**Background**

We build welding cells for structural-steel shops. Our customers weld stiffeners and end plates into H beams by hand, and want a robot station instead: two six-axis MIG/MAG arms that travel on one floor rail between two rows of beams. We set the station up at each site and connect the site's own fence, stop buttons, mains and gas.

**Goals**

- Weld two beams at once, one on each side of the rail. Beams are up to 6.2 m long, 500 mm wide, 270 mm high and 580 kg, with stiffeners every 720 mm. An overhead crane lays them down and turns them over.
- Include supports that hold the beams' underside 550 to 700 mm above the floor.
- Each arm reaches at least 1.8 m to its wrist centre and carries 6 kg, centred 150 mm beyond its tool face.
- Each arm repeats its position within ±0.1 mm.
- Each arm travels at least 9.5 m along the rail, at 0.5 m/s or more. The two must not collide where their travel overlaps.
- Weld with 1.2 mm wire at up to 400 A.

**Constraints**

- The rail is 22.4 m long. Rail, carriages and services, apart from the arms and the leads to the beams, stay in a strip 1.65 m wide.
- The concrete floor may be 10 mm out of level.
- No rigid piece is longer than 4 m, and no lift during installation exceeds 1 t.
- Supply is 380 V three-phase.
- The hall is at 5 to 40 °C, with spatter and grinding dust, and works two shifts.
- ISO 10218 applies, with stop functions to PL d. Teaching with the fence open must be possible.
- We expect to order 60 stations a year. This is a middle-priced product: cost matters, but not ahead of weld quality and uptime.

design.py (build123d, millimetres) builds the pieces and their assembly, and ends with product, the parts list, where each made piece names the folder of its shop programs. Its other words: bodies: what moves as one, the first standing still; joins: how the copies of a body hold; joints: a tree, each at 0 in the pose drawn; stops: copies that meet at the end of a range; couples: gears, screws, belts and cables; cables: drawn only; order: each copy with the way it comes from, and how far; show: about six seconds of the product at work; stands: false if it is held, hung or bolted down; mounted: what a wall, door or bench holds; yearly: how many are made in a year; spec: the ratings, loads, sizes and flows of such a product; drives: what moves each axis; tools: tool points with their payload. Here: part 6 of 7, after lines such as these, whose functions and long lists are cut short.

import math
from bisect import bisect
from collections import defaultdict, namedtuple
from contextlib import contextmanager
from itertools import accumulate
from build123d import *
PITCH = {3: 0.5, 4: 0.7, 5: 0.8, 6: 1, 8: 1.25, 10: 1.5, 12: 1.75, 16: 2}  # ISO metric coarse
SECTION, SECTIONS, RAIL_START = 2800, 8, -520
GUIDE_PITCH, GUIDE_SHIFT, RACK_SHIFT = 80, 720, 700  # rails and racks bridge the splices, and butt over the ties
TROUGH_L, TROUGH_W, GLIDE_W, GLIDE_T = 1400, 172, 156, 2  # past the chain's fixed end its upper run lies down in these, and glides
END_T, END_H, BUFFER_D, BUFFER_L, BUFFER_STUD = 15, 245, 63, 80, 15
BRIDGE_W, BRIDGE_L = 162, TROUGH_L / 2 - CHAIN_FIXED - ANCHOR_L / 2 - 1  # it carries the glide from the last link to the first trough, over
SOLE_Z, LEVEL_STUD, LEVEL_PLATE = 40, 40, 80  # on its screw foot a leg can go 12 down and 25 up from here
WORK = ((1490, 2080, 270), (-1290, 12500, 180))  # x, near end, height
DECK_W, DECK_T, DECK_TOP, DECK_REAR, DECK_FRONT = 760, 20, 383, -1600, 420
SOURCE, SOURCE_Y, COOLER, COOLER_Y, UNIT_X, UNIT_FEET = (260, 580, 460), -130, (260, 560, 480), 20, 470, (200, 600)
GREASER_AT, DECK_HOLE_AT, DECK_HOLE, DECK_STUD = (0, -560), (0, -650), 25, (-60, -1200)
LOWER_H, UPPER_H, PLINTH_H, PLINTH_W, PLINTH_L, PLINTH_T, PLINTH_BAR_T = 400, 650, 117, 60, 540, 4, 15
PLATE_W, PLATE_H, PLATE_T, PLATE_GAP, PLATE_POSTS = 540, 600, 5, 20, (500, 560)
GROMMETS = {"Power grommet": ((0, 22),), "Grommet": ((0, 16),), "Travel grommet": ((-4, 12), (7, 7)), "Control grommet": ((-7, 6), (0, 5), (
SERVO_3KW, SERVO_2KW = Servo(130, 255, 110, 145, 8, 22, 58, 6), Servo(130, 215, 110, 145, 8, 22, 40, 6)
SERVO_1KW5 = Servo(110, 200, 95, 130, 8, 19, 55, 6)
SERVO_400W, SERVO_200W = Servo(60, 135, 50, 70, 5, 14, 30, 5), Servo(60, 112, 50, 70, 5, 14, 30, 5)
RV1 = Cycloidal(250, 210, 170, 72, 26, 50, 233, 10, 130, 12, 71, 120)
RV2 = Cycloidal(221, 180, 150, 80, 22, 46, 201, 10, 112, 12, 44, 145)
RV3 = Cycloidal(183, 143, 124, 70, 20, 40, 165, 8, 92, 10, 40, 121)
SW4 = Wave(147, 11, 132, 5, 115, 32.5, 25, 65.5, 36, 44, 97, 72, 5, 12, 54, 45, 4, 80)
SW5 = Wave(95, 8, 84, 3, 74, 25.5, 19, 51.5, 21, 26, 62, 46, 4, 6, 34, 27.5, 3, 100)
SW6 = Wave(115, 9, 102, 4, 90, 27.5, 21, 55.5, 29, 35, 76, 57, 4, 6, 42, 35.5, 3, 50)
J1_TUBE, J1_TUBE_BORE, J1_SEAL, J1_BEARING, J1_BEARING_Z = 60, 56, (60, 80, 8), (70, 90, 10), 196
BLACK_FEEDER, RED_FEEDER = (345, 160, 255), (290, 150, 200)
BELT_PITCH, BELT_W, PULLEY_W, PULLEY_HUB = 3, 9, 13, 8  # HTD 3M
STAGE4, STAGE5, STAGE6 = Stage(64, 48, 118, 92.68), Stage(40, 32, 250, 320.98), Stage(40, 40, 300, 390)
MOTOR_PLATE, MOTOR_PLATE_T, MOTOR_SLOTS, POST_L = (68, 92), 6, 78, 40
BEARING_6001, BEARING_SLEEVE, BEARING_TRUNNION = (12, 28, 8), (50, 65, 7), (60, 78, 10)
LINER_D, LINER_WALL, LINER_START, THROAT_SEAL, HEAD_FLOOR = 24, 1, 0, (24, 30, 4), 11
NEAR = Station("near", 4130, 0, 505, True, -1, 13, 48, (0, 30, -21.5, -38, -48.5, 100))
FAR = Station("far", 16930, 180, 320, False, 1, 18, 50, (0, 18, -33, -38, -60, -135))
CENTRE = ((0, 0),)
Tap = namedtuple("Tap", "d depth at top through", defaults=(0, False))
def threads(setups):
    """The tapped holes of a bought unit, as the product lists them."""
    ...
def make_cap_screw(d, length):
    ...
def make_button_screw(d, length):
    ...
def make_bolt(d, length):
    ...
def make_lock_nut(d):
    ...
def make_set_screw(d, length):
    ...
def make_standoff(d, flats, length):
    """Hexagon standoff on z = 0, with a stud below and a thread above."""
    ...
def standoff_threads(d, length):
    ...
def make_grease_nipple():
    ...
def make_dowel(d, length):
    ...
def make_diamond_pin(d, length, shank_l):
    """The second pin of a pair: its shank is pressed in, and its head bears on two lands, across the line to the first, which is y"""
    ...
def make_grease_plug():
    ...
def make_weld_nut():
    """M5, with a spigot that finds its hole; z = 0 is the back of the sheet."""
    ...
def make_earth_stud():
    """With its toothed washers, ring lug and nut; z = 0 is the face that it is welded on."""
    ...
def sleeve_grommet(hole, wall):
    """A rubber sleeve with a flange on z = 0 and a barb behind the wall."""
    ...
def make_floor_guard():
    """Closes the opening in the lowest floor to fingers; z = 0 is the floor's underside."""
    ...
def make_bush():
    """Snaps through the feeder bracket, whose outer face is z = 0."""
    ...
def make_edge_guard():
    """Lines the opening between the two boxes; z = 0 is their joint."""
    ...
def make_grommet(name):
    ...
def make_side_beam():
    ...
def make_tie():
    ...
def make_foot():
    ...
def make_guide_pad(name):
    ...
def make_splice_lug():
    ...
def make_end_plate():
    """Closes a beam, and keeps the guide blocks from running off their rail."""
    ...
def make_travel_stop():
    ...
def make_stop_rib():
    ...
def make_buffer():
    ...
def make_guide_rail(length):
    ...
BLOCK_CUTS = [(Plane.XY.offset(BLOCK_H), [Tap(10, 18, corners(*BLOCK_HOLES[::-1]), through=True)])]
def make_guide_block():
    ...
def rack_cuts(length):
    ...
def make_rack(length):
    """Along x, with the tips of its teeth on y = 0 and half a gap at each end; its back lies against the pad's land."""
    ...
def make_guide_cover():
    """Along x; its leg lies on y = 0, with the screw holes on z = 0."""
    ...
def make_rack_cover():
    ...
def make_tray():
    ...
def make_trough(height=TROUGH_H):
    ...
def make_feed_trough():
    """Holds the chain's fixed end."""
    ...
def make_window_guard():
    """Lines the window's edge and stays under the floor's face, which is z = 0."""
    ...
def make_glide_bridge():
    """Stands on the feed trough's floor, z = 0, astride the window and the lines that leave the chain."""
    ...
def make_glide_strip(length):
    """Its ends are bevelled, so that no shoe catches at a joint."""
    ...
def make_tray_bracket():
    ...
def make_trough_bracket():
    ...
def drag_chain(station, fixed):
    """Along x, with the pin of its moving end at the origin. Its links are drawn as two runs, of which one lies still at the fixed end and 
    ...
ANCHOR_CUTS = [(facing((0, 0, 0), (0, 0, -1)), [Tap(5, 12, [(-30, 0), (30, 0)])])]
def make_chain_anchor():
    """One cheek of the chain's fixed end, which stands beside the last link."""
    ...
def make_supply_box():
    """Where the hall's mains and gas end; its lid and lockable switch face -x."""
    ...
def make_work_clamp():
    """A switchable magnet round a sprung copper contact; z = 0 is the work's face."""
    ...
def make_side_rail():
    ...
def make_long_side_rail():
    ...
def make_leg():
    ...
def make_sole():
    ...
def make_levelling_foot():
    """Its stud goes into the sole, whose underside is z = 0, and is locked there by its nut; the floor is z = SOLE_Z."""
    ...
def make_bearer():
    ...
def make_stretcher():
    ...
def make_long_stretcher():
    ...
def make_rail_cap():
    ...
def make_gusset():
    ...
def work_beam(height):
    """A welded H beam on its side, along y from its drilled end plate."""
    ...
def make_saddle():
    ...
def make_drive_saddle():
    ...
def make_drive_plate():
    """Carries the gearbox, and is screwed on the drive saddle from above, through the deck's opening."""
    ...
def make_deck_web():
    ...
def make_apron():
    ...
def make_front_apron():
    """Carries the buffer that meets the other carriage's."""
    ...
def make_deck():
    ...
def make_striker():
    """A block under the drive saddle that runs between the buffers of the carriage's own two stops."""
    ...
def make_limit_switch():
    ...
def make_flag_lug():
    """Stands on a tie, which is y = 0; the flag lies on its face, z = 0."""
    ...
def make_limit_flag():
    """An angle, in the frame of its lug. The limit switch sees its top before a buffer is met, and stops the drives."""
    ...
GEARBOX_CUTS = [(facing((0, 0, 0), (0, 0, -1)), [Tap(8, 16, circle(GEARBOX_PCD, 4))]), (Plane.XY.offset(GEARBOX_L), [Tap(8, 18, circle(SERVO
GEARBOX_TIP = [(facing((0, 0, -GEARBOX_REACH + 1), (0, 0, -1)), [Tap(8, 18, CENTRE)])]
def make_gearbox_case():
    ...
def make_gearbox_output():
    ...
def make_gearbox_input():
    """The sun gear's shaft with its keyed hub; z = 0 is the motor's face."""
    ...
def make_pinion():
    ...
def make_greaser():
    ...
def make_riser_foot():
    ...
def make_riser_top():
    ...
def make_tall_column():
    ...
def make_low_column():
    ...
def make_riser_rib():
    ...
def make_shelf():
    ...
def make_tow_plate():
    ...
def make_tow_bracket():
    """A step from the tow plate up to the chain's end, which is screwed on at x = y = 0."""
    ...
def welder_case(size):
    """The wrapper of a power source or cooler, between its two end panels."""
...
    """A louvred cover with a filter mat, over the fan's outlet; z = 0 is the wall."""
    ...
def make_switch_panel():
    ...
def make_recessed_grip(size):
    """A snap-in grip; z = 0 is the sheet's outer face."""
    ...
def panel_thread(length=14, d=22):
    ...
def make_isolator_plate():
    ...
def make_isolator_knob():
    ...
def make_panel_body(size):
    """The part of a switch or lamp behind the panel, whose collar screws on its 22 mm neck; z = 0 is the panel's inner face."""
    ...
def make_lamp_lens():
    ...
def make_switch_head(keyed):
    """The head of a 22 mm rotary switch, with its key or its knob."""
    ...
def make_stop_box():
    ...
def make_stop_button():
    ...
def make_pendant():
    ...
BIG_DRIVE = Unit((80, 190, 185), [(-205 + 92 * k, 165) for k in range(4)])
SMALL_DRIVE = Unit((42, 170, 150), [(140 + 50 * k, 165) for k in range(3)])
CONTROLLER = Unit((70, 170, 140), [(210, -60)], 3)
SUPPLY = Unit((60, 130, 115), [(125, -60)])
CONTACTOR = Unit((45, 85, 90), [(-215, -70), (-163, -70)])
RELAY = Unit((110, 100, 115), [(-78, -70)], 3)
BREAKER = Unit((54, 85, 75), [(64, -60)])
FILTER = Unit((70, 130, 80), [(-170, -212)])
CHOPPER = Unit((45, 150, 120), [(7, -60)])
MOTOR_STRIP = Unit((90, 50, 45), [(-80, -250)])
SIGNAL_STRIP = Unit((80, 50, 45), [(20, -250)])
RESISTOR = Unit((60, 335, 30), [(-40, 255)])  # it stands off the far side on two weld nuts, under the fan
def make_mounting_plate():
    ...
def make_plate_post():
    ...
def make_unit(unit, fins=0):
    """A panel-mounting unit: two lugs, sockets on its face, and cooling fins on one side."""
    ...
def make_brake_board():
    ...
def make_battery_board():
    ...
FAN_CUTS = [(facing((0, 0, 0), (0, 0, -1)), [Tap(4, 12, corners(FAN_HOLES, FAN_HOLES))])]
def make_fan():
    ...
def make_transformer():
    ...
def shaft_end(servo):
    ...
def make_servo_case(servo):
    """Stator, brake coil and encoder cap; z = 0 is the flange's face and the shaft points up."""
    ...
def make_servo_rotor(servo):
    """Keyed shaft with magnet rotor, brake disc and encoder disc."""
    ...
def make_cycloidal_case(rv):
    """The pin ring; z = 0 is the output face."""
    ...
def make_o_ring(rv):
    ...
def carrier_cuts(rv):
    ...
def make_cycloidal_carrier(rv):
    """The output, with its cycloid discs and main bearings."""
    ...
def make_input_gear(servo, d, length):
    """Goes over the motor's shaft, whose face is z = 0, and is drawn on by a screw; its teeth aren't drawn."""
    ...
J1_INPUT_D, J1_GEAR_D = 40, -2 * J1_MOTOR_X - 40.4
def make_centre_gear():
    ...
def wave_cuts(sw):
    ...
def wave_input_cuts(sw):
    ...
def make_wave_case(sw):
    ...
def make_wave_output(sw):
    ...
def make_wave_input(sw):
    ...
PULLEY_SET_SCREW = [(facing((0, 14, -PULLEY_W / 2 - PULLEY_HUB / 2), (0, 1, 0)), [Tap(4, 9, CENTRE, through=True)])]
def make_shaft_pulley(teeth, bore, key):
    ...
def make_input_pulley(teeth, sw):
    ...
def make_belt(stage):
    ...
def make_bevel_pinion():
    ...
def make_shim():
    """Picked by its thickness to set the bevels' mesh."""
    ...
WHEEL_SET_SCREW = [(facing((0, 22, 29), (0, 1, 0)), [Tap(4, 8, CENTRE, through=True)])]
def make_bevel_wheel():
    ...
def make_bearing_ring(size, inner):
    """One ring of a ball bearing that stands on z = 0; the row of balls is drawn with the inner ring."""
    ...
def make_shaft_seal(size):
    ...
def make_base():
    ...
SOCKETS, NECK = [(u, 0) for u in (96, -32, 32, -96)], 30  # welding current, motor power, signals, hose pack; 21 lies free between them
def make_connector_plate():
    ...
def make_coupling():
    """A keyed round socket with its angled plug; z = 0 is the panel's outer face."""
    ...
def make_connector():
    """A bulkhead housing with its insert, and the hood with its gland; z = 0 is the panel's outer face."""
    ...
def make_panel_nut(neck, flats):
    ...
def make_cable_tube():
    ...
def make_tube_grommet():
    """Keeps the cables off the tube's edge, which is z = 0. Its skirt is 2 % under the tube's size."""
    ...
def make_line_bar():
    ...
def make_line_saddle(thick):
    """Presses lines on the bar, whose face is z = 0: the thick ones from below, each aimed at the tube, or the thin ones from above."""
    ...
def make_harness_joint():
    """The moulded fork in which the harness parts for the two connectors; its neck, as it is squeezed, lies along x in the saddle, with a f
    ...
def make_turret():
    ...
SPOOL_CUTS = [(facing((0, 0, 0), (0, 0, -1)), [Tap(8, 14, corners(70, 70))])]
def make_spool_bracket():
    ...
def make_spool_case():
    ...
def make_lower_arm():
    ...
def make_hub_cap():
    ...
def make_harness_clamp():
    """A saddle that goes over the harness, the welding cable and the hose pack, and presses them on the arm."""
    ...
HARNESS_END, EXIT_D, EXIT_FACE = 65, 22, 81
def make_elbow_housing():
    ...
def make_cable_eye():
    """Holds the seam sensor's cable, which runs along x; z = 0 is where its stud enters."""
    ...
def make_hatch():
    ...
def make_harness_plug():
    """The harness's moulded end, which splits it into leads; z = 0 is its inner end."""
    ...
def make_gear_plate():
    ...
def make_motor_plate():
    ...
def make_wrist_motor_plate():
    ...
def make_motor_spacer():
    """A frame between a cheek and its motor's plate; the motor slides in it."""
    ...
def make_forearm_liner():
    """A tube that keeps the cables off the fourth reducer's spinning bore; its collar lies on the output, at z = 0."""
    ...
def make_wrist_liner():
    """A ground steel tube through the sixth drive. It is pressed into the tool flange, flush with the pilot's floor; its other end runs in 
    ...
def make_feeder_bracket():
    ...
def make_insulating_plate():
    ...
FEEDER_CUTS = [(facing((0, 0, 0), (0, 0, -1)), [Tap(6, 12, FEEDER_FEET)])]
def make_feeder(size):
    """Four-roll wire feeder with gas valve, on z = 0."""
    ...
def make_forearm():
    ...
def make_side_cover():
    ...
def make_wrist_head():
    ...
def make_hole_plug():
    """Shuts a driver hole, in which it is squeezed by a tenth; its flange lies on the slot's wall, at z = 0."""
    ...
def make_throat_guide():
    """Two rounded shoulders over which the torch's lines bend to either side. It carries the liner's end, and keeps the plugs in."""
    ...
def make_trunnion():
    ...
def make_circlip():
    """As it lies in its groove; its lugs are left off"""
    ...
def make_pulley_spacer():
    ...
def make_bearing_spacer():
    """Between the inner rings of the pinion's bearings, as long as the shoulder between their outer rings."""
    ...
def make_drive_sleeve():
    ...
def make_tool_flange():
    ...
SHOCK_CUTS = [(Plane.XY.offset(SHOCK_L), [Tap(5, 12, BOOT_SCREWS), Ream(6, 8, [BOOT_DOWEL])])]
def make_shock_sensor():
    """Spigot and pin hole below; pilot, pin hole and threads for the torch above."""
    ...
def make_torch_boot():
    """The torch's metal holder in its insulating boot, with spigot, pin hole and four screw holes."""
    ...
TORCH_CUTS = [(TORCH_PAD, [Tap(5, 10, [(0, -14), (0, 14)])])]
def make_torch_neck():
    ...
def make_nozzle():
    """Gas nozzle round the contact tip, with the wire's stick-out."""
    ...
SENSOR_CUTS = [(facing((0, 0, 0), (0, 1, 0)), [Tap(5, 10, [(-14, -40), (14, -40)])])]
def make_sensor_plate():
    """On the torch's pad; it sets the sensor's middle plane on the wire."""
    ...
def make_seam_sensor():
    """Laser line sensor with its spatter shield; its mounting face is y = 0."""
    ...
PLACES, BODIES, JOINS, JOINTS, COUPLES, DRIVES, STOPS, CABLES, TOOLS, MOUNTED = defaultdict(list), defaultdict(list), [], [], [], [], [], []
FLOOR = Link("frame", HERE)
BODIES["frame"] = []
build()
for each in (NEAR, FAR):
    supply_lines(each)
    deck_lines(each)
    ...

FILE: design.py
# ================================================================ the product
S235, S355, DC01, IRON, A356, AL6061, POM = "mild steel S235", "structural steel S355", "steel DC01", "ductile iron", "aluminium A356", "aluminium 6061-T6", "acetal (POM)"
BLACK, YELLOW, GREY, PALE, CABINET, WHITE, MOTOR = "#17181a paint", "#ecc40c paint", "#68747a paint", "#ccd6dc paint", "#c9d5da paint", "#eef2f4 paint", "#1b1d20 paint"
GUIDE = "profile rail and carriage 35, flanged, holes every 80, 49.5 kN"
RACK_SET = "ground rack and pinion set, pitch 10, 24 teeth"
GEARBOX = "planetary gearbox 115, 20 to 1, 160 N m, 320 at its peak"
SOURCE_NAME, COOLER_NAME = "MIG/MAG power source 380 V, 500 A, with mains switch and stop input", "torch water cooler 230 V, 10 l"
ISOLATOR, STOP_BOX = "mains isolator for door mounting, three poles 63 A, lockable, with shrouded terminals", "operator box with two-channel emergency stop, start, hold and the pendant's socket, 24 V"
HINGE, LATCH = "screw-on corner hinge 60, with a stop at 120 degrees", "snap-in quarter-turn cabinet latch for a square key, sealed"
J1_UNIT, J2_UNIT, J3_UNIT = "hollow cycloidal reducer with centre gear, 120 to 1, 980 N m", "cycloidal reducer, 145 to 1, 1225 N m", "cycloidal reducer, 121 to 1, 600 N m"
J4_UNIT, J5_UNIT, J6_UNIT = (f"hollow-shaft strain wave reducer with output bearing, size {size}, ratio {sw.ratio}, {torque} N m" for size, sw, torque in ((32, SW4, 118), (20, SW5, 40), (25, SW6, 39)))
NEAR_CHAIN, FAR_CHAIN = (f"drag chain 40 x 120, pitch 100, radius 100, {s.chain_upper + s.chain_lower + 3} links, gliding type for 12 m of travel: no camber, glide shoes, lies down from 3.5 m, with end brackets and strain relief" for s in (NEAR, FAR))
WEAR_STRIP = "self-adhesive polyethylene wear strip 156 x 2, cut {:g} long"
TORCH = "water-cooled robot torch, 500 A, 30 degree neck, on a flanged holder"


def made(material, finish):
    return {"material": material, "finish": finish}


def bought(name, finish, grams, material, cuts=(), **more):
    return {"bought": name, "finish": finish, "grams": grams, "material": material, **({"threads": threads(cuts)} if cuts else {}), **more}


def motor(rating, brake, rpm):
    return f"AC servo motor 220 V, {rating}, three times that at its peak, {rpm} rpm at most, with 24 V holding brake of {brake} N m and absolute encoder"


def belt(stage):
    return bought(f"timing belt round-tooth 3 mm, 9 wide, endless, {stage.teeth * BELT_PITCH} long, {stage.teeth} teeth", "black rubber", round(0.06 * stage.teeth), "rubber", flexible=True)


def grommet(name):
    return bought("snap-in sealing grommet with strain relief, IP54, for a 32 hole and cables of " + ", ".join(str(d) for _, d in GROMMETS[name]), "black rubber", 10, "rubber")


def male(d, length):
    return [{"male": True, "d": d, "pitch": PITCH[d], "from": [0, 0, 0], "to": [0, 0, -length]}]


def collar_thread(z0, z1, d=22):
    return [{"male": False, "d": d, "pitch": 1.5, "from": [0, 0, z0], "to": [0, 0, z1]}]


PIECES = {
    "Side beam": made(S355, BLACK),
    "Tie": made(S355, "dark grey paint"),
    "Foot": made(S235, BLACK),
    "Guide pad": made(S355, BLACK),
    "Short guide pad": made(S355, BLACK),
    "Splice lug": made(S235, BLACK),
    "End plate": made(S235, BLACK),
    "Travel stop": made(S355, BLACK),
    "Stop rib": made(S355, BLACK),
    "Tray": made(S235, BLACK),
    "Trough": made(S235, BLACK),
    "Feed trough": made(S235, BLACK),
    "Window guard": bought("push-in edge guard for an opening 200 x 120", "black rubber", 25, "rubber"),
    "Glide bridge": made(S235, BLACK),
    "Glide strip": bought(WEAR_STRIP.format(TROUGH_L), "black plastic", 410, "UHMW-PE"),
    "Short glide strip": bought(WEAR_STRIP.format(BRIDGE_L), "black plastic", 115, "UHMW-PE"),
    "Tray bracket": made(S235, BLACK),
    "Trough bracket": made(S235, BLACK),
    "Guide cover": made(S235, YELLOW),
    "Rack cover": made(DC01, YELLOW),
    "Buffer": bought("polyurethane buffer 63 x 80, 700 J, M10 stud", "black rubber", 320, "rubber", threads=male(10, BUFFER_STUD)),
    "Guide rail": bought(GUIDE, "ground steel", 17600, "bearing steel"),
    "Short guide rail": bought(GUIDE, "ground steel", 4500, "bearing steel"),
    "End guide rail": bought(GUIDE, "ground steel", 13100, "bearing steel"),
    "Guide block": bought(GUIDE, "ground steel", 1560, "bearing steel", BLOCK_CUTS),
    "Rack": bought(RACK_SET, "ground steel", 16000, "alloy steel", rack_cuts(SECTION)),
    "Short rack": bought(RACK_SET, "ground steel", 4000, "alloy steel", rack_cuts(RACK_SHIFT)),
    "End rack": bought(RACK_SET, "ground steel", 12000, "alloy steel", rack_cuts(SECTION - RACK_SHIFT)),
    "Pinion": bought(RACK_SET, "bright steel", 850, "alloy steel"),
    "Near drag chain": bought(NEAR_CHAIN, "black plastic", 5700, "PA6-GF30"),
    "Near chain fixed run": bought(NEAR_CHAIN, "black plastic", 4400, "PA6-GF30"),
    "Near chain anchor": bought(NEAR_CHAIN, "black plastic", 50, "PA6-GF30", ANCHOR_CUTS),
    "Far drag chain": bought(FAR_CHAIN, "black plastic", 6800, "PA6-GF30"),
    "Far chain fixed run": bought(FAR_CHAIN, "black plastic", 4400, "PA6-GF30"),
    "Far chain anchor": bought(FAR_CHAIN, "black plastic", 50, "PA6-GF30", ANCHOR_CUTS),
    "Supply box": bought("supply box 380 V with lockable switch, fuses 3 x 50 A and 3 x 25 A, terminals for the stop loop and the site's fence and fixed stop buttons, network coupler, gas inlet and glands", BLACK, 6000, "steel"),
    "Work clamp": bought("work clamp, 500 A, with switchable magnet", "dark grey paint", 1300, "steel"),
    "Side rail": made(S235, GREY),
    "Long side rail": made(S235, GREY),
    "Rail cap": made(S235, GREY),
    "Leg": made(S235, GREY),
    "Sole": made(S235, GREY),
    "Levelling foot": bought("levelling foot M16 x 60 with steel plate 80 and lock nut, 10 kN", "zinc steel", 430, "steel", threads=male(16, LEVEL_STUD)),
    "Bearer": made(S235, GREY),
    "Stretcher": made(S235, GREY),
    "Long stretcher": made(S235, GREY),
    "Gusset": made(S235, GREY),
    "Low work beam": bought("the customer's welded H beam 500 x 180 x 6200", "#3a3236 paint", 440000, "mild steel S235", prop=True),
    "Work beam": bought("the customer's welded H beam 500 x 270 x 6200", "#4a3f40 paint", 580000, "mild steel S235", prop=True),
    "Deck": made(S355, PALE),
    "Deck web": made(S235, PALE),
    "Apron": made(S235, PALE),
    "Front apron": made(S355, PALE),
    "Deck grommet": bought("sleeve grommet for a 25 hole in 20 plate", "black rubber", 6, "rubber"),
    "Earth stud": bought("weld stud M6 x 16 with toothed washers, ring lug and nut", "bright steel", 10, "mild steel S235"),
    "Saddle": made(S355, PALE),
    "Drive saddle": made(S355, PALE),
    "Drive plate": made(S355, PALE),
    "Striker": made(S235, BLACK),
    "Gearbox case": bought(GEARBOX, "dark grey paint", 6200, "alloy steel", GEARBOX_CUTS),
    "Gearbox output": bought(GEARBOX, "bright steel", 2200, "alloy steel", GEARBOX_TIP),
    "Gearbox input": bought(GEARBOX, "bright steel", 500, "alloy steel"),
    "Greaser": bought("automatic grease pump 24 V 10 W, 0.5 l, seven outlets", "grey plastic", 1800, "PA6"),
    "Riser foot": made(S355, PALE),
    "Riser top": made(S355, PALE),
    "Tall column": made(S355, PALE),
    "Low column": made(S355, PALE),
    "Riser rib": made(S235, PALE),
    "Shelf": made(S235, PALE),
    "Tow plate": made(S355, "#b9bcbd paint"),
    "Tow bracket": made(S235, BLACK),
    "Source frame": bought(SOURCE_NAME, "black plastic", 46000, "steel"),
    "Source case": bought(SOURCE_NAME, "#e8481c paint", 7000, "steel"),
    "Red source case": bought(SOURCE_NAME, "#6e1c20 paint", 7000, "steel"),
    "Cooler frame": bought(COOLER_NAME, "#2b2e2d plastic", 20000, "steel"),
    "Cooler case": bought(COOLER_NAME, "#2a2224 paint", 6000, "steel"),
    "Plinth channel": made(S235, PALE),
    "Plinth bar": made(S235, PALE),
    "Transformer box": made(DC01, CABINET),
    "Controller box": made(DC01, CABINET),
    "Vent side": made(DC01, CABINET),
    "Fan side": made(DC01, CABINET),
    "Box floor": made(DC01, CABINET),
    "Box roof": made(DC01, CABINET),
    "Lower door": made(DC01, CABINET),
    "Upper door": made(DC01, CABINET),
    "Sill": made(DC01, CABINET),
    "Lower door seal": bought("self-adhesive soft EPDM door seal 8 x 11.5, frame 580 x 380", "black rubber", 90, "rubber EPDM"),
    "Upper door seal": bought("self-adhesive soft EPDM door seal 8 x 11.5, frame 580 x 630", "black rubber", 115, "rubber EPDM"),
    "Hinge bracket": bought(HINGE, "chrome", 140, "zinc"),
    "Hinge leaf": bought(HINGE, "chrome", 45, "zinc", HINGE_CUTS),
    "Latch housing": bought(LATCH, "grey plastic", 8, "PA6"),
    "Latch spindle": bought(LATCH, "chrome", 12, "zinc", LATCH_CUTS),
    "Latch cam": bought("ramped cam 40 for a quarter-turn latch, square 8", "zinc steel", 20, "steel"),
    "Cable cleat": bought("weld-on cable cleat for cables of 16 and 12", "bright steel", 60, "mild steel S235"),
    "Fan hood": bought("outlet filter with louvres and mat, IP54, for a 120 fan", "light grey plastic", 120, "ABS"),
    "Mode switch": bought("key switch 22 mm, teach or automatic, key removable in both, head", "black plastic", 45, "PA6", threads=panel_thread()),
    "Mode switch body": bought("key switch 22 mm, 24 V, two positively opening contact blocks", "black plastic", 35, "PA6", threads=collar_thread(0, -12)),
    "Release key": bought("key switch 22 mm with spring return, head", "black plastic", 45, "PA6", threads=panel_thread()),
    "Release key body": bought("key switch 22 mm, two make contact blocks, 24 V 3 A", "black plastic", 35, "PA6", threads=collar_thread(0, -12)),
    "Brake selector": bought("step switch 22 mm, off and seven ways, head", "black plastic", 20, "PA6", threads=panel_thread()),
    "Brake selector body": bought("step switch 22 mm, one pole, off and seven ways, 24 V, switch block", "black plastic", 70, "PA6", threads=collar_thread(0, -12)),
    "Switch panel": made(DC01, "#55666a paint"),
    "Mounting plate": made(S235, "zinc steel"),
    "Brake board": made("FR4", "green plastic"),
    "Plate post": bought("hexagon spacer M6 x 20, tapped through", "zinc steel", 10, "steel", [(Plane.XY.offset(PLATE_GAP), [Tap(6, PLATE_GAP, CENTRE)])]),
    "Side grip": bought("snap-in recessed grip 96 x 56", "light grey plastic", 30, "PA6"),
    "Door grip": bought("snap-in recessed grip 28 x 110", "grey plastic", 20, "PA6"),
    "Weld nut": bought("round weld nut M5 with spigot, for a 6.4 hole", "bright steel", 3, "mild steel S235", [(Plane.XY.offset(1.8), [Tap(5, 6.8, CENTRE)])]),
    "Floor guard": bought("snap-in blanking cover for an opening 104 x 154", "black rubber", 50, "rubber"),
    "Filter mat": bought("filter mat G3, 450 x 310 x 10, self-adhesive at its edge", "light grey foam", 40, "foam"),
    "Edge guard": bought("snap-in edge guard for an opening 104 x 154", "black rubber", 25, "rubber"),
    "Bush": bought("snap-in cable bush for a 54 hole", "black plastic", 6, "PA6"),
    "Grommet": grommet("Grommet"),
    "Power grommet": grommet("Power grommet"),
    "Travel grommet": grommet("Travel grommet"),
    "Control grommet": grommet("Control grommet"),
    "Loop grommet": grommet("Loop grommet"),
    "Isolator plate": bought(ISOLATOR, "yellow plastic", 40, "PA6", threads=panel_thread()),
    "Isolator knob": bought(ISOLATOR, "red plastic", 40, "PA6"),
    "Isolator body": bought(ISOLATOR + ", switch block", "grey plastic", 350, "PA6", threads=collar_thread(0, -12)),
    "Lamp lens": bought("signal lamp 22 mm, 24 V, lens", "#9fe8d8 plastic", 12, "PC", threads=panel_thread()),
    "Lamp body": bought("signal lamp 22 mm, 24 V 0.5 W, LED block", "black plastic", 20, "PA6", threads=collar_thread(0, -12)),
    "Stop box": bought(STOP_BOX, "#e4e4dc plastic", 500, "PC"),
    "Stop button": bought(STOP_BOX, "red plastic", 30, "PC"),
    "Pendant": bought("teach pendant 24 V 8 W with three-position enabling switch and emergency stop, both two-channel, 10 m lead and magnet feet", "#232c32 plastic", 1000, "PC-ABS"),
    "Fan": bought("fan 120 x 38, 24 V 6 W", "black plastic", 300, "PBT", FAN_CUTS),
    "Transformer": bought("three-phase transformer 380 V to 220 V, 7.5 kVA, with star point and earth terminal", "dark grey paint", 55000, "steel"),
    "Large servo drive": bought("EtherCAT servo drive 220 V three-phase, 3 kW, 18 A, 50 A peak, with safe torque off and DC link terminals", "dark grey plastic", 2300, "PC-ABS"),
    "Small servo drive": bought("EtherCAT servo drive 220 V, 400 W, 2.8 A, 10 A peak, with safe torque off and DC link terminals", "dark grey plastic", 900, "PC-ABS"),
    "Controller": bought("robot controller for seven axes, 24 V 40 W, 16 inputs and 16 outputs, ports for drives, pendant and network", "black paint", 1400, "aluminium"),
    "Power supply": bought("power supply 380 V between two phases to 24 V, 240 W, fused", "aluminium", 1000, "aluminium"),
    "Contactor": bought("safety contactor, three poles 32 A, an auxiliary make contact of 6 A at 24 V and a mirror contact, coil 24 V", "light grey plastic", 550, "PA6"),
    "Safety relay": bought("configurable safety relay 24 V 8 W, PL e: ten two-channel inputs, mode selection, monitored start, four instant or delayed output pairs", "yellow plastic", 650, "PA6"),
    "Breaker": bought("circuit breaker, three poles 20 A", "light grey plastic", 380, "PA6"),
    "Mains filter": bought("three-phase mains filter with breaker, 16 A", "zinc steel", 1300, "steel"),
    "Braking chopper": bought("braking chopper for 220 V drives, on at 380 V, 40 A peak, with ready contact", "dark grey plastic", 1100, "PC-ABS"),
    "Braking resistor": bought("braking resistor 10 ohm 500 W, 15 kW for 1 s, with thermostat", "aluminium", 1300, "aluminium"),
    "Motor terminals": bought("terminal strip in three tiers, 30 poles of 40 A and earth, for six motors and their brakes", "grey plastic", 350, "PA6"),
    "Signal terminals": bought("screened terminal strip, 42 poles, for six encoders and the sensors", "grey plastic", 200, "PA6"),
    "Base": made(IRON, BLACK),
    "Connector plate": made(S235, BLACK),
    "Welding coupling": bought("insulated welding cable socket with plug, M30, 500 A, for 120 mm2", "black plastic", 420, "PA6", threads=panel_thread(12, NECK)),
    "Hose pack coupling": bought("keyed coupling with plug, M30: gas, two water ways and seven control poles", "black plastic", 220, "PA6", threads=panel_thread(12, NECK)),
    "Power connector": bought("keyed rectangular connector with hood, size 10B, 42 poles of 10 A and earth, for motors and brakes", "dark grey paint", 480, "aluminium"),
    "Signal connector": bought("keyed rectangular connector with screened hood, size 10B, 42 poles, for encoders and sensors", "dark grey paint", 480, "aluminium"),
    "Coupling nut": bought("panel nut M30 x 1.5", "nickel", 15, "brass", threads=collar_thread(5, 0, NECK)),
    "Battery board": made("FR4", "green plastic"),
    "Cable tube": made("steel C45", "bright steel"),
    "Tube grommet": bought("push-on grommet for the end of a 60 x 2 tube", "black rubber", 8, "rubber"),
    "Line bar": made(POM, "black plastic"),
    "Line saddle": made("PA12", "dark grey plastic"),
    "Lead saddle": made("PA12", "dark grey plastic"),
    "Harness joint": bought("moulded Y joint of a 22 harness, with branches of 18 and 12", "black rubber", 40, "rubber"),
    "Shaft seal": bought("radial shaft seal 60 x 80 x 8", "black rubber", 25, "rubber NBR"),
    "Turret": made(IRON, WHITE),
    "Lower arm": made(IRON, WHITE),
    "Hub cap": made("PA12", WHITE),
    "Harness clamp": made("PA12", "dark grey plastic"),
    "Elbow housing": made(A356, WHITE),
    "Hatch": made("aluminium 5052-H32", WHITE),
    "Lead grommet": bought("sleeve grommet for a 22 hole in a wall to 9", "black rubber", 3, "rubber"),
    "Gear plate": made(AL6061, WHITE),
    "Motor plate": made(S235, "zinc steel"),
    "Wrist motor plate": made(S235, "zinc steel"),
    "Motor spacer": made("aluminium 5052-H32", "aluminium"),
    "Forearm liner": made("PA12", "black plastic"),
    "Forearm": made(A356, WHITE),
    "Side cover": made(A356, WHITE),
    "Wrist head": made(AL6061, WHITE),
    "Hole plug": bought("snap-in sealing plug for an 8 hole in a 3.5 wall", "black rubber", 0.5, "rubber NBR"),
    "Throat seal": bought("radial shaft seal 24 x 30 x 4", "black rubber", 2, "rubber NBR"),
    "Throat guide": made("PA12", "black plastic"),
    "Trunnion": made("alloy steel 42CrMo4", "blackened steel"),
    "Pulley spacer": made("free-cutting steel 11SMnPb30", "blackened steel"),
    "Bearing spacer": made("free-cutting steel 11SMnPb30", "blackened steel"),
    "Drive sleeve": made("aluminium 7075-T6", "aluminium"),
    "Wrist liner": made("stainless steel 304", "stainless steel"),
    "Tool flange": made(AL6061, "black anodised aluminium"),
    "Spool bracket": made(S235, BLACK),
    "Feeder bracket": made(S235, BLACK),
    "Insulating plate": made(POM, "black plastic"),
    "Sensor plate": made("stainless steel 304", "stainless steel"),
    "Servo 3 kW case": bought(motor("3 kW, 11.5 N m", 16, 5000), MOTOR, 11000, "steel"),
    "Servo 3 kW rotor": bought(motor("3 kW, 11.5 N m", 16, 5000), "bright steel", 3500, "steel", shaft_end(SERVO_3KW)),
    "Servo 2 kW case": bought(motor("2 kW, 7.7 N m", 12, 5000), MOTOR, 8200, "steel"),
    "Servo 2 kW rotor": bought(motor("2 kW, 7.7 N m", 12, 5000), "bright steel", 2600, "steel", shaft_end(SERVO_2KW)),
    "Servo 1.5 kW case": bought(motor("1.5 kW, 5 N m", 9, 5000), MOTOR, 5600, "steel"),
    "Servo 1.5 kW rotor": bought(motor("1.5 kW, 5 N m", 9, 5000), "bright steel", 1700, "steel", shaft_end(SERVO_1KW5)),
    "Servo 400 W case": bought(motor("400 W, 1.27 N m", 1.5, 6000), MOTOR, 1300, "steel"),
    "Servo 400 W rotor": bought(motor("400 W, 1.27 N m", 1.5, 6000), "bright steel", 400, "steel"),
    "Servo 200 W case": bought(motor("200 W, 0.64 N m", 1.5, 6000), MOTOR, 950, "steel"),
    "Servo 200 W rotor": bought(motor("200 W, 0.64 N m", 1.5, 6000), "bright steel", 300, "steel"),
    "J1 reducer case": bought(J1_UNIT, "grey steel", 8500, "alloy steel"),
    "J1 reducer carrier": bought(J1_UNIT, "bright steel", 11000, "alloy steel", carrier_cuts(RV1)),
    "J1 centre gear": bought(J1_UNIT, "bright steel", 2400, "alloy steel"),
    "J1 input gear": bought(J1_UNIT, "bright steel", 200, "alloy steel"),
    "J2 reducer case": bought(J2_UNIT, "grey steel", 5400, "alloy steel"),
    "J2 reducer carrier": bought(J2_UNIT, "bright steel", 8500, "alloy steel", carrier_cuts(RV2)),
    "J2 input gear": bought(J2_UNIT, "bright steel", 650, "alloy steel"),
    "J3 reducer case": bought(J3_UNIT, "grey steel", 3300, "alloy steel"),
    "J3 reducer carrier": bought(J3_UNIT, "bright steel", 5600, "alloy steel", carrier_cuts(RV3)),
    "J3 input gear": bought(J3_UNIT, "bright steel", 520, "alloy steel"),
    "J4 reducer case": bought(J4_UNIT, "grey steel", 3060, "alloy steel"),
    "J4 reducer output": bought(J4_UNIT, "bright steel", 900, "bearing steel", wave_cuts(SW4)),
    "J4 reducer input": bought(J4_UNIT, "bright steel", 400, "alloy steel", wave_input_cuts(SW4)),
    "J5 reducer case": bought(J5_UNIT, "grey steel", 938, "alloy steel"),
    "J5 reducer output": bought(J5_UNIT, "bright steel", 276, "bearing steel", wave_cuts(SW5)),
    "J5 reducer input": bought(J5_UNIT, "bright steel", 120, "alloy steel", wave_input_cuts(SW5)),
    "J6 reducer case": bought(J6_UNIT, "grey steel", 1428, "alloy steel"),
    "J6 reducer output": bought(J6_UNIT, "bright steel", 420, "bearing steel", wave_cuts(SW6)),
    "J6 reducer input": bought(J6_UNIT, "bright steel", 200, "alloy steel", wave_input_cuts(SW6)),
    "J4 pulley": bought("timing pulley HTD 3M, 64 teeth, 9 mm belt, bore 36, four holes", "aluminium", 60, "aluminium"),
    "J5 pulley": bought("timing pulley HTD 3M, 40 teeth, 9 mm belt, bore 21, four holes", "aluminium", 25, "aluminium"),
    "J4 motor pulley": bought("timing pulley HTD 3M, 48 teeth, 9 mm belt, bore 14, keyway", "aluminium", 60, "aluminium", PULLEY_SET_SCREW),
    "Wrist motor pulley": bought("timing pulley HTD 3M, 40 teeth, 9 mm belt, bore 14, keyway", "aluminium", 45, "aluminium", PULLEY_SET_SCREW),
    "J5 motor pulley": bought("timing pulley HTD 3M, 32 teeth, 9 mm belt, bore 14, keyway", "aluminium", 30, "aluminium", PULLEY_SET_SCREW),
    "Pinion pulley": bought("timing pulley HTD 3M, 40 teeth, 9 mm belt, bore 12, set screw", "aluminium", 47, "aluminium", PULLEY_SET_SCREW),
    "J4 belt": belt(STAGE4),
    "J5 belt": belt(STAGE5),
    "J6 belt": belt(STAGE6),
    "Bevel pinion": bought("bevel pinion on its shaft, module 1.5, 24 teeth, hardened and lapped", "bright steel", 125, "alloy steel"),
    "Shim": bought("shim ring DIN 988, 12 x 18 x 0.3", "bright steel", 0.33, "steel"),
    "Bevel wheel": bought("bevel wheel, module 1.5, 40 teeth, hardened and lapped", "bright steel", 180, "alloy steel", WHEEL_SET_SCREW),
    "Pinion bearing inner ring": bought("ball bearing 6001-2RS, 12 x 28 x 8", "bright steel", 10, "bearing steel"),
    "Pinion bearing outer ring": bought("ball bearing 6001-2RS, 12 x 28 x 8", "bright steel", 12, "bearing steel"),
    "Sleeve bearing inner ring": bought("sealed ball bearing 61810, 50 x 65 x 7", "bright steel", 26, "bearing steel"),
    "Sleeve bearing outer ring": bought("sealed ball bearing 61810, 50 x 65 x 7", "bright steel", 26, "bearing steel"),
    "Trunnion bearing inner ring": bought("sealed ball bearing 61812, 60 x 78 x 10", "bright steel", 52, "bearing steel"),
    "Trunnion bearing outer ring": bought("sealed ball bearing 61812, 60 x 78 x 10", "bright steel", 52, "bearing steel"),
    "Circlip": bought("external circlip DIN 471, 60 x 2", "blackened steel", 13, "spring steel", flexible=True),
    "Gear bearing inner ring": bought("ball bearing 61814, 70 x 90 x 10", "bright steel", 65, "bearing steel"),
    "Gear bearing outer ring": bought("ball bearing 61814, 70 x 90 x 10", "bright steel", 70, "bearing steel"),
    "J1 O-ring": bought("O-ring 205 x 3", "black rubber", 6, "rubber NBR"),
    "J2 O-ring": bought("O-ring 175 x 3", "black rubber", 5, "rubber NBR"),
    "J3 O-ring": bought("O-ring 138 x 3", "black rubber", 4, "rubber NBR"),
    "Grease nipple": bought("cone-head grease nipple, M6", "zinc steel", 3, "steel", threads=male(6, 5.5)),
    "Grease plug": bought("hexagon screw plug M6 with sealing face", "zinc steel", 3, "steel", threads=male(6, 6)),
    "Dowel 4x10": {"bought": "ISO2338 4x10"},
    "Dowel 6x16": {"bought": "ISO2338 6x16"},
    "Dowel 12x30": {"bought": "ISO2338 12x30"},
    "Diamond pin 6x16": bought("hardened diamond locating pin 6, press-fit shank 8 long, head 8 long", "ground steel", 3, "alloy steel"),
    "Diamond pin 12x30": bought("hardened diamond locating pin 12, press-fit shank 18 long, head 12 long", "ground steel", 22, "alloy steel"),
    "Limit switch": bought("two-channel inductive safety limit switch 24 V, block 40 x 26 x 12, 6 mm range", "orange plastic", 60, "PBT"),
    "Flag lug": made(S235, BLACK),
    "Limit flag": made(S235, BLACK),
    "Harness plug": bought("multi-pole harness connector that splits into leads, push-in with a barb, for a 25 hole", "black rubber", 60, "rubber"),
    "Spool case": bought("wire spool case with brake hub and a 15 kg spool of 1.2 mm wire", "#5d6166 plastic", 17000, "PP", SPOOL_CUTS),
    "Black feeder": bought("four-roll wire feeder 24 V 80 W with gas valve, black", "#24262b plastic", 6000, "PA6-GF30", FEEDER_CUTS),
    "Red feeder": bought("four-roll wire feeder 24 V 80 W with gas valve, red", "#d2382c plastic", 6000, "PA6-GF30", FEEDER_CUTS),
    "Shock sensor": bought("hollow torch shock sensor 24 V", "aluminium", 1100, "aluminium", SHOCK_CUTS),
    "Torch boot": bought(TORCH, "black plastic", 500, "aluminium"),
    "Torch neck": bought(TORCH, "stainless steel", 800, "stainless steel", TORCH_CUTS),
    "Nozzle": bought(TORCH, "copper", 120, "copper"),
    "Seam sensor": bought("laser seam sensor 24 V 8 W with spatter shield", "#1c4fb4 paint", 800, "aluminium", SENSOR_CUTS),
    "Cable eye": bought("split cable eye for an 8 cable, M6 stud", "black plastic", 8, "steel", threads=male(6, 11)),
    "Standoff M3x10": bought("hexagon standoff M3 x 10, male and female", "brass", 2, "brass", threads=standoff_threads(3, 10)),
    "Standoff M5x40": bought("hexagon standoff M5 x 40, male and female", "zinc steel", 17, "steel", threads=standoff_threads(5, POST_L)),
}
STANDARDS = {"Screw": "ISO4762", "Button screw": "ISO7380", "Bolt": "ISO4017", "Lock nut": "ISO7040", "Set screw": "ISO4026"}
for piece in PLACES:
    kind, _, size = piece.rpartition(" ")
    if piece not in PIECES:
        PIECES[piece] = {"bought": f"{STANDARDS[kind]} {size}"}
    elif "bought" not in PIECES[piece]:
        PIECES[piece]["folder"] = piece.lower().replace(" ", "_")


def both(**moves):
    return {f"{station.name} {joint}": value for station in (NEAR, FAR) for joint, value in moves.items()}


def copies(name, piece):
    return [place * piece for place in PLACES[name]]


if __name__ == "__main__":
    assembly = Compound(children=[
        *copies("Side beam", make_side_beam()),  # Side beam
        *copies("Tie", make_tie()),  # Tie
        *copies("Foot", make_foot()),  # Foot
        *copies("Guide pad", make_guide_pad("Guide pad")),  # Guide pad
        *copies("Short guide pad", make_guide_pad("Short guide pad")),  # Short guide pad
        *copies("Splice lug", make_splice_lug()),  # Splice lug
        *copies("End plate", make_end_plate()),  # End plate
        *copies("Travel stop", make_travel_stop()),  # Travel stop
        *copies("Stop rib", make_stop_rib()),  # Stop rib
        *copies("Tray", make_tray()),  # Tray
        *copies("Trough", make_trough()),  # Trough
        *copies("Feed trough", make_feed_trough()),  # Feed trough
        *copies("Window guard", make_window_guard()),  # Window guard
        *copies("Glide bridge", make_glide_bridge()),  # Glide bridge
        *copies("Glide strip", make_glide_strip(TROUGH_L)),  # Glide strip
        *copies("Short glide strip", make_glide_strip(BRIDGE_L)),  # Short glide strip
        *copies("Tray bracket", make_tray_bracket()),  # Tray bracket
        *copies("Trough bracket", make_trough_bracket()),  # Trough bracket
        *copies("Guide cover", make_guide_cover()),  # Guide cover
        *copies("Rack cover", make_rack_cover()),  # Rack cover
        *copies("Buffer", make_buffer()),  # Buffer
        *copies("Guide rail", make_guide_rail(SECTION)),  # Guide rail
        *copies("Short guide rail", make_guide_rail(GUIDE_SHIFT)),  # Short guide rail
        *copies("End guide rail", make_guide_rail(SECTION - GUIDE_SHIFT)),  # End guide rail
        *copies("Guide block", make_guide_block()),  # Guide block
        *copies("Rack", make_rack(SECTION)),  # Rack
        *copies("Short rack", make_rack(RACK_SHIFT)),  # Short rack
        *copies("End rack", make_rack(SECTION - RACK_SHIFT)),  # End rack
        *copies("Pinion", make_pinion()),  # Pinion
        *copies("Near drag chain", drag_chain(NEAR, False)),  # Near drag chain
        *copies("Near chain fixed run", drag_chain(NEAR, True)),  # Near chain fixed run
        *copies("Near chain anchor", make_chain_anchor()),  # Near chain anchor

        *copies("Far drag chain", drag_chain(FAR, False)),  # Far drag chain
        *copies("Far chain fixed run", drag_chain(FAR, True)),  # Far chain fixed run
        *copies("Far chain anchor", make_chain_anchor()),  # Far chain anchor
        *copies("Supply box", make_supply_box()),  # Supply box
        *copies("Work clamp", make_work_clamp()),  # Work clamp
        *copies("Side rail", make_side_rail()),  # Side rail
        *copies("Long side rail", make_long_side_rail()),  # Long side rail
        *copies("Rail cap", make_rail_cap()),  # Rail cap
        *copies("Leg", make_leg()),  # Leg
        *copies("Sole", make_sole()),  # Sole
        *copies("Levelling foot", make_levelling_foot()),  # Levelling foot
        *copies("Bearer", make_bearer()),  # Bearer
        *copies("Stretcher", make_stretcher()),  # Stretcher
        *copies("Long stretcher", make_long_stretcher()),  # Long stretcher
        *copies("Gusset", make_gusset()),  # Gusset
        *copies("Low work beam", work_beam(WORK[1][2])),  # Low work beam
        *copies("Work beam", work_beam(WORK[0][2])),  # Work beam
        *copies("Deck", make_deck()),  # Deck
        *copies("Deck web", make_deck_web()),  # Deck web
        *copies("Apron", make_apron()),  # Apron
        *copies("Front apron", make_front_apron()),  # Front apron
        *copies("Deck grommet", sleeve_grommet(DECK_HOLE, DECK_T)),  # Deck grommet
        *copies("Earth stud", make_earth_stud()),  # Earth stud
        *copies("Saddle", make_saddle()),  # Saddle
        *copies("Drive saddle", make_drive_saddle()),  # Drive saddle
        *copies("Drive plate", make_drive_plate()),  # Drive plate
        *copies("Striker", make_striker()),  # Striker
        *copies("Gearbox case", make_gearbox_case()),  # Gearbox case
        *copies("Gearbox output", make_gearbox_output()),  # Gearbox output
        *copies("Gearbox input", make_gearbox_input()),  # Gearbox input
        *copies("Greaser", make_greaser()),  # Greaser
        *copies("Riser foot", make_riser_foot()),  # Riser foot
        *copies("Riser top", make_riser_top()),  # Riser top
        *copies("Tall column", make_tall_column()),  # Tall column
        *copies("Low column", make_low_column()),  # Low column
        *copies("Riser rib", make_riser_rib()),  # Riser rib
        *copies("Shelf", make_shelf()),  # Shelf
        *copies("Tow plate", make_tow_plate()),  # Tow plate
        *copies("Tow bracket", make_tow_bracket()),  # Tow bracket
        *copies("Source frame", welder_frame(SOURCE)),  # Source frame
        *copies("Source case", welder_case(SOURCE)),  # Source case
        *copies("Red source case", welder_case(SOURCE)),  # Red source case
        *copies("Cooler frame", welder_frame(COOLER)),  # Cooler frame
        *copies("Cooler case", welder_case(COOLER)),  # Cooler case
        *copies("Plinth channel", make_plinth_channel()),  # Plinth channel
        *copies("Plinth bar", make_plinth_bar()),  # Plinth bar
        *copies("Transformer box", make_transformer_box()),  # Transformer box
        *copies("Controller box", make_controller_box()),  # Controller box
        *copies("Vent side", make_vent_side()),  # Vent side
        *copies("Fan side", make_fan_side()),  # Fan side
        *copies("Box floor", make_box_floor()),  # Box floor
        *copies("Box roof", make_box_roof()),  # Box roof
        *copies("Lower door", make_lower_door()),  # Lower door
        *copies("Upper door", make_upper_door()),  # Upper door
        *copies("Sill", make_sill()),  # Sill
        *copies("Lower door seal", make_door_seal(LOWER_H)),  # Lower door seal
        *copies("Upper door seal", make_door_seal(UPPER_H)),  # Upper door seal
        *copies("Hinge bracket", make_hinge_bracket()),  # Hinge bracket
        *copies("Hinge leaf", make_hinge_leaf()),  # Hinge leaf
        *copies("Latch housing", make_latch_housing()),  # Latch housing
        *copies("Latch spindle", make_latch_spindle()),  # Latch spindle
        *copies("Latch cam", make_latch_cam()),  # Latch cam
        *copies("Cable cleat", make_cable_cleat()),  # Cable cleat
        *copies("Fan hood", make_fan_hood()),  # Fan hood
        *copies("Mode switch", make_switch_head(True)),  # Mode switch
        *copies("Mode switch body", make_panel_body((30, 40, 40))),  # Mode switch body
        *copies("Release key", make_switch_head(True)),  # Release key
        *copies("Release key body", make_panel_body((30, 40, 40))),  # Release key body
        *copies("Brake selector", make_switch_head(False)),  # Brake selector
        *copies("Brake selector body", make_panel_body((44, 44, 50))),  # Brake selector body
        *copies("Switch panel", make_switch_panel()),  # Switch panel
        *copies("Mounting plate", make_mounting_plate()),  # Mounting plate
        *copies("Brake board", make_brake_board()),  # Brake board
        *copies("Plate post", make_plate_post()),  # Plate post
        *copies("Side grip", make_recessed_grip(GRIP)),  # Side grip
        *copies("Door grip", make_recessed_grip(HANDLE)),  # Door grip
        *copies("Weld nut", make_weld_nut()),  # Weld nut
        *copies("Floor guard", make_floor_guard()),  # Floor guard
        *copies("Filter mat", make_filter_mat()),  # Filter mat
        *copies("Edge guard", make_edge_guard()),  # Edge guard
        *copies("Bush", make_bush()),  # Bush
        *copies("Grommet", make_grommet("Grommet")),  # Grommet
        *copies("Power grommet", make_grommet("Power grommet")),  # Power grommet
        *copies("Travel grommet", make_grommet("Travel grommet")),  # Travel grommet
        *copies("Control grommet", make_grommet("Control grommet")),  # Control grommet
        *copies("Loop grommet", make_grommet("Loop grommet")),  # Loop grommet
        *copies("Isolator plate", make_isolator_plate()),  # Isolator plate
        *copies("Isolator knob", make_isolator_knob()),  # Isolator knob
        *copies("Isolator body", make_panel_body((64, 80, 70))),  # Isolator body
        *copies("Lamp lens", make_lamp_lens()),  # Lamp lens
        *copies("Lamp body", make_panel_body((30, 40, 40))),  # Lamp body
        *copies("Stop box", make_stop_box()),  # Stop box
        *copies("Stop button", make_stop_button()),  # Stop button
        *copies("Pendant", make_pendant()),  # Pendant
        *copies("Fan", make_fan()),  # Fan
        *copies("Transformer", make_transformer()),  # Transformer
        *copies("Large servo drive", make_unit(BIG_DRIVE, 6)),  # Large servo drive
        *copies("Small servo drive", make_unit(SMALL_DRIVE, 4)),  # Small servo drive
        *copies("Controller", make_unit(CONTROLLER)),  # Controller
        *copies("Power supply", make_unit(SUPPLY)),  # Power supply
        *copies("Contactor", make_unit(CONTACTOR)),  # Contactor
        *copies("Safety relay", make_unit(RELAY)),  # Safety relay
        *copies("Breaker", make_unit(BREAKER)),  # Breaker
        *copies("Mains filter", make_unit(FILTER)),  # Mains filter
        *copies("Braking chopper", make_unit(CHOPPER)),  # Braking chopper
        *copies("Braking resistor", make_unit(RESISTOR)),  # Braking resistor
        *copies("Motor terminals", make_unit(MOTOR_STRIP)),  # Motor terminals
        *copies("Signal terminals", make_unit(SIGNAL_STRIP)),  # Signal terminals
        *copies("Base", make_base()),  # Base
        *copies("Connector plate", make_connector_plate()),  # Connector plate
        *copies("Welding coupling", make_coupling()),  # Welding coupling
        *copies("Hose pack coupling", make_coupling()),  # Hose pack coupling
        *copies("Power connector", make_connector()),  # Power connector
        *copies("Signal connector", make_connector()),  # Signal connector
        *copies("Coupling nut", make_panel_nut(NECK, 35)),  # Coupling nut
        *copies("Battery board", make_battery_board()),  # Battery board
        *copies("Cable tube", make_cable_tube()),  # Cable tube
        *copies("Tube grommet", make_tube_grommet()),  # Tube grommet
        *copies("Line bar", make_line_bar()),  # Line bar
        *copies("Line saddle", make_line_saddle(True)),  # Line saddle
        *copies("Lead saddle", make_line_saddle(False)),  # Lead saddle
        *copies("Harness joint", make_harness_joint()),  # Harness joint
        *copies("Shaft seal", make_shaft_seal(J1_SEAL)),  # Shaft seal
        *copies("Turret", make_turret()),  # Turret
        *copies("Lower arm", make_lower_arm()),  # Lower arm
        *copies("Hub cap", make_hub_cap()),  # Hub cap
        *copies("Harness clamp", make_harness_clamp()),  # Harness clamp
        *copies("Elbow housing", make_elbow_housing()),  # Elbow housing
        *copies("Hatch", make_hatch()),  # Hatch
        *copies("Lead grommet", sleeve_grommet(EXIT_D, 9)),  # Lead grommet
        *copies("Gear plate", make_gear_plate()),  # Gear plate
        *copies("Motor plate", make_motor_plate()),  # Motor plate
        *copies("Wrist motor plate", make_wrist_motor_plate()),  # Wrist motor plate
        *copies("Motor spacer", make_motor_spacer()),  # Motor spacer
        *copies("Forearm liner", make_forearm_liner()),  # Forearm liner
        *copies("Forearm", make_forearm()),  # Forearm
        *copies("Side cover", make_side_cover()),  # Side cover
        *copies("Wrist head", make_wrist_head()),  # Wrist head
        *copies("Hole plug", make_hole_plug()),  # Hole plug
        *copies("Throat seal", make_shaft_seal(THROAT_SEAL)),  # Throat seal
        *copies("Throat guide", make_throat_guide()),  # Throat guide
        *copies("Trunnion", make_trunnion()),  # Trunnion
        *copies("Pulley spacer", make_pulley_spacer()),  # Pulley spacer
        *copies("Bearing spacer", make_bearing_spacer()),  # Bearing spacer
        *copies("Drive sleeve", make_drive_sleeve()),  # Drive sleeve
        *copies("Wrist liner", make_wrist_liner()),  # Wrist liner
        *copies("Tool flange", make_tool_flange()),  # Tool flange
        *copies("Spool bracket", make_spool_bracket()),  # Spool bracket
        *copies("Feeder bracket", make_feeder_bracket()),  # Feeder bracket
        *copies("Insulating plate", make_insulating_plate()),  # Insulating plate
        *copies("Sensor plate", make_sensor_plate()),  # Sensor plate
        *copies("Servo 3 kW case", make_servo_case(SERVO_3KW)),  # Servo 3 kW case
        *copies("Servo 3 kW rotor", make_servo_rotor(SERVO_3KW)),  # Servo 3 kW rotor
        *copies("Servo 2 kW case", make_servo_case(SERVO_2KW)),  # Servo 2 kW case
        *copies("Servo 2 kW rotor", make_servo_rotor(SERVO_2KW)),  # Servo 2 kW rotor
        *copies("Servo 1.5 kW case", make_servo_case(SERVO_1KW5)),  # Servo 1.5 kW case
        *copies("Servo 1.5 kW rotor", make_servo_rotor(SERVO_1KW5)),  # Servo 1.5 kW rotor
        *copies("Servo 400 W case", make_servo_case(SERVO_400W)),  # Servo 400 W case
        *copies("Servo 400 W rotor", make_servo_rotor(SERVO_400W)),  # Servo 400 W rotor
        *copies("Servo 200 W case", make_servo_case(SERVO_200W)),  # Servo 200 W case
        *copies("Servo 200 W rotor", make_servo_rotor(SERVO_200W)),  # Servo 200 W rotor
        *copies("J1 reducer case", make_cycloidal_case(RV1)),  # J1 reducer case
        *copies("J1 reducer carrier", make_cycloidal_carrier(RV1)),  # J1 reducer carrier
        *copies("J1 centre gear", make_centre_gear()),  # J1 centre gear
        *copies("J1 input gear", make_input_gear(SERVO_2KW, J1_INPUT_D, 3)),  # J1 input gear
        *copies("J2 reducer case", make_cycloidal_case(RV2)),  # J2 reducer case
        *copies("J2 reducer carrier", make_cycloidal_carrier(RV2)),  # J2 reducer carrier
        *copies("J2 input gear", make_input_gear(SERVO_3KW, RV2.bore - 2, 30)),  # J2 input gear
        *copies("J3 reducer case", make_cycloidal_case(RV3)),  # J3 reducer case
        *copies("J3 reducer carrier", make_cycloidal_carrier(RV3)),  # J3 reducer carrier
        *copies("J3 input gear", make_input_gear(SERVO_1KW5, RV3.bore - 2, 30)),  # J3 input gear
        *copies("J4 reducer case", make_wave_case(SW4)),  # J4 reducer case
        *copies("J4 reducer output", make_wave_output(SW4)),  # J4 reducer output
        *copies("J4 reducer input", make_wave_input(SW4)),  # J4 reducer input
        *copies("J5 reducer case", make_wave_case(SW5)),  # J5 reducer case
        *copies("J5 reducer output", make_wave_output(SW5)),  # J5 reducer output
        *copies("J5 reducer input", make_wave_input(SW5)),  # J5 reducer input
        *copies("J6 reducer case", make_wave_case(SW6)),  # J6 reducer case
        *copies("J6 reducer output", make_wave_output(SW6)),  # J6 reducer output
        *copies("J6 reducer input", make_wave_input(SW6)),  # J6 reducer input
        *copies("J4 pulley", make_input_pulley(STAGE4.driven, SW4)),  # J4 pulley
        *copies("J5 pulley", make_input_pulley(STAGE5.driven, SW5)),  # J5 pulley
        *copies("J4 motor pulley", make_shaft_pulley(STAGE4.driver, SERVO_400W.shaft, SERVO_400W.key)),  # J4 motor pulley
        *copies("Wrist motor pulley", make_shaft_pulley(STAGE6.driver, SERVO_200W.shaft, SERVO_200W.key)),  # Wrist motor pulley
        *copies("J5 motor pulley", make_shaft_pulley(STAGE5.driver, SERVO_200W.shaft, SERVO_200W.key)),  # J5 motor pulley
        *copies("Pinion pulley", make_shaft_pulley(STAGE6.driven, BEARING_6001[0], 0)),  # Pinion pulley
        *copies("J4 belt", make_belt(STAGE4)),  # J4 belt
        *copies("J5 belt", make_belt(STAGE5)),  # J5 belt
        *copies("J6 belt", make_belt(STAGE6)),  # J6 belt
        *copies("Bevel pinion", make_bevel_pinion()),  # Bevel pinion
        *copies("Shim", make_shim()),  # Shim
        *copies("Bevel wheel", make_bevel_wheel()),  # Bevel wheel
        *copies("Pinion bearing inner ring", make_bearing_ring(BEARING_6001, True)),  # Pinion bearing inner ring
        *copies("Pinion bearing outer ring", make_bearing_ring(BEARING_6001, False)),  # Pinion bearing outer ring
        *copies("Sleeve bearing inner ring", make_bearing_ring(BEARING_SLEEVE, True)),  # Sleeve bearing inner ring
        *copies("Sleeve bearing outer ring", make_bearing_ring(BEARING_SLEEVE, False)),  # Sleeve bearing outer ring
        *copies("Trunnion bearing inner ring", make_bearing_ring(BEARING_TRUNNION, True)),  # Trunnion bearing inner ring
        *copies("Trunnion bearing outer ring", make_bearing_ring(BEARING_TRUNNION, False)),  # Trunnion bearing outer ring
        *copies("Circlip", make_circlip()),  # Circlip
        *copies("Gear bearing inner ring", make_bearing_ring(J1_BEARING, True)),  # Gear bearing inner ring
        *copies("Gear bearing outer ring", make_bearing_ring(J1_BEARING, False)),  # Gear bearing outer ring
        *copies("J1 O-ring", make_o_ring(RV1)),  # J1 O-ring
        *copies("J2 O-ring", make_o_ring(RV2)),  # J2 O-ring
        *copies("J3 O-ring", make_o_ring(RV3)),  # J3 O-ring
        *copies("Grease nipple", make_grease_nipple()),  # Grease nipple
        *copies("Grease plug", make_grease_plug()),  # Grease plug
        *copies("Dowel 4x10", make_dowel(4, 10)),  # Dowel 4x10
        *copies("Dowel 6x16", make_dowel(6, 16)),  # Dowel 6x16
        *copies("Dowel 12x30", make_dowel(12, 30)),  # Dowel 12x30
        *copies("Diamond pin 6x16", make_diamond_pin(6, 16, 8)),  # Diamond pin 6x16
        *copies("Diamond pin 12x30", make_diamond_pin(12, 30, 18)),  # Diamond pin 12x30
        *copies("Limit switch", make_limit_switch()),  # Limit switch
        *copies("Flag lug", make_flag_lug()),  # Flag lug
        *copies("Limit flag", make_limit_flag()),  # Limit flag
        *copies("Harness plug", make_harness_plug()),  # Harness plug
        *copies("Spool case", make_spool_case()),  # Spool case
        *copies("Black feeder", make_feeder(BLACK_FEEDER)),  # Black feeder
        *copies("Red feeder", make_feeder(RED_FEEDER)),  # Red feeder
        *copies("Shock sensor", make_shock_sensor()),  # Shock sensor
        *copies("Torch boot", make_torch_boot()),  # Torch boot
        *copies("Torch neck", make_torch_neck()),  # Torch neck
        *copies("Nozzle", make_nozzle()),  # Nozzle
        *copies("Seam sensor", make_seam_sensor()),  # Seam sensor
        *copies("Cable eye", make_cable_eye()),  # Cable eye
        *copies("Standoff M3x10", make_standoff(3, 5.5, 10)),  # Standoff M3x10
        *copies("Standoff M5x40", make_standoff(5, 8, POST_L)),  # Standoff M5x40
        *copies("Bolt M8x20", make_bolt(8, 20)),  # Bolt M8x20
        *copies("Bolt M16x30", make_bolt(16, 30)),  # Bolt M16x30
        *copies("Bolt M16x40", make_bolt(16, 40)),  # Bolt M16x40
        *copies("Bolt M16x65", make_bolt(16, 65)),  # Bolt M16x65
        *copies("Button screw M4x10", make_button_screw(4, 10)),  # Button screw M4x10
        *copies("Button screw M4x16", make_button_screw(4, 16)),  # Button screw M4x16
        *copies("Button screw M5x8", make_button_screw(5, 8)),  # Button screw M5x8
        *copies("Button screw M5x10", make_button_screw(5, 10)),  # Button screw M5x10
        *copies("Button screw M5x12", make_button_screw(5, 12)),  # Button screw M5x12
        *copies("Button screw M5x16", make_button_screw(5, 16)),  # Button screw M5x16
        *copies("Button screw M5x20", make_button_screw(5, 20)),  # Button screw M5x20
        *copies("Button screw M6x12", make_button_screw(6, 12)),  # Button screw M6x12
        *copies("Lock nut M8", make_lock_nut(8)),  # Lock nut M8
        *copies("Lock nut M16", make_lock_nut(16)),  # Lock nut M16
        *copies("Screw M3x6", make_cap_screw(3, 6)),  # Screw M3x6
        *copies("Screw M3x10", make_cap_screw(3, 10)),  # Screw M3x10
        *copies("Screw M3x12", make_cap_screw(3, 12)),  # Screw M3x12
        *copies("Screw M3x16", make_cap_screw(3, 16)),  # Screw M3x16
        *copies("Screw M3x18", make_cap_screw(3, 18)),  # Screw M3x18
        *copies("Screw M4x8", make_cap_screw(4, 8)),  # Screw M4x8
        *copies("Screw M4x12", make_cap_screw(4, 12)),  # Screw M4x12
        *copies("Screw M4x16", make_cap_screw(4, 16)),  # Screw M4x16
        *copies("Screw M4x18", make_cap_screw(4, 18)),  # Screw M4x18
        *copies("Screw M5x10", make_cap_screw(5, 10)),  # Screw M5x10
        *copies("Screw M5x12", make_cap_screw(5, 12)),  # Screw M5x12
        *copies("Screw M5x20", make_cap_screw(5, 20)),  # Screw M5x20
        *copies("Screw M5x25", make_cap_screw(5, 25)),  # Screw M5x25
        *copies("Screw M6x12", make_cap_screw(6, 12)),  # Screw M6x12
        *copies("Screw M6x16", make_cap_screw(6, 16)),  # Screw M6x16
        *copies("Screw M6x20", make_cap_screw(6, 20)),  # Screw M6x20
        *copies("Screw M6x30", make_cap_screw(6, 30)),  # Screw M6x30
        *copies("Screw M6x40", make_cap_screw(6, 40)),  # Screw M6x40
        *copies("Screw M8x12", make_cap_screw(8, 12)),  # Screw M8x12
        *copies("Screw M8x16", make_cap_screw(8, 16)),  # Screw M8x16
        *copies("Screw M8x20", make_cap_screw(8, 20)),  # Screw M8x20
        *copies("Screw M8x25", make_cap_screw(8, 25)),  # Screw M8x25
        *copies("Screw M8x30", make_cap_screw(8, 30)),  # Screw M8x30
        *copies("Screw M8x35", make_cap_screw(8, 35)),  # Screw M8x35
        *copies("Screw M10x25", make_cap_screw(10, 25)),  # Screw M10x25
        *copies("Screw M10x30", make_cap_screw(10, 30)),  # Screw M10x30
        *copies("Screw M10x35", make_cap_screw(10, 35)),  # Screw M10x35
        *copies("Screw M10x40", make_cap_screw(10, 40)),  # Screw M10x40
        *copies("Screw M10x80", make_cap_screw(10, 80)),  # Screw M10x80
        *copies("Screw M12x40", make_cap_screw(12, 40)),  # Screw M12x40
        *copies("Set screw M4x6", make_set_screw(4, 6)),  # Set screw M4x6
    ])

product = {
    "name": "Twin-arm welding station on a floor rail",
    "yearly": 60,
    "pieces": PIECES,
    "bodies": BODIES,
    "joins": JOINS,
    "joints": JOINTS,
    "stops": STOPS,
    "couples": COUPLES,
    # J5: (0.64 N m x 40 / 32, less 0.3 for the reducer's seals) x 100 x 0.85 = 42 N m, at 5,750 rpm.
    # The controller holds J3 to 14 rad/s2, which tilts the fourth reducer's bearing with 550 of its 580 N m.
    "drives": DRIVES,
    "tools": TOOLS,
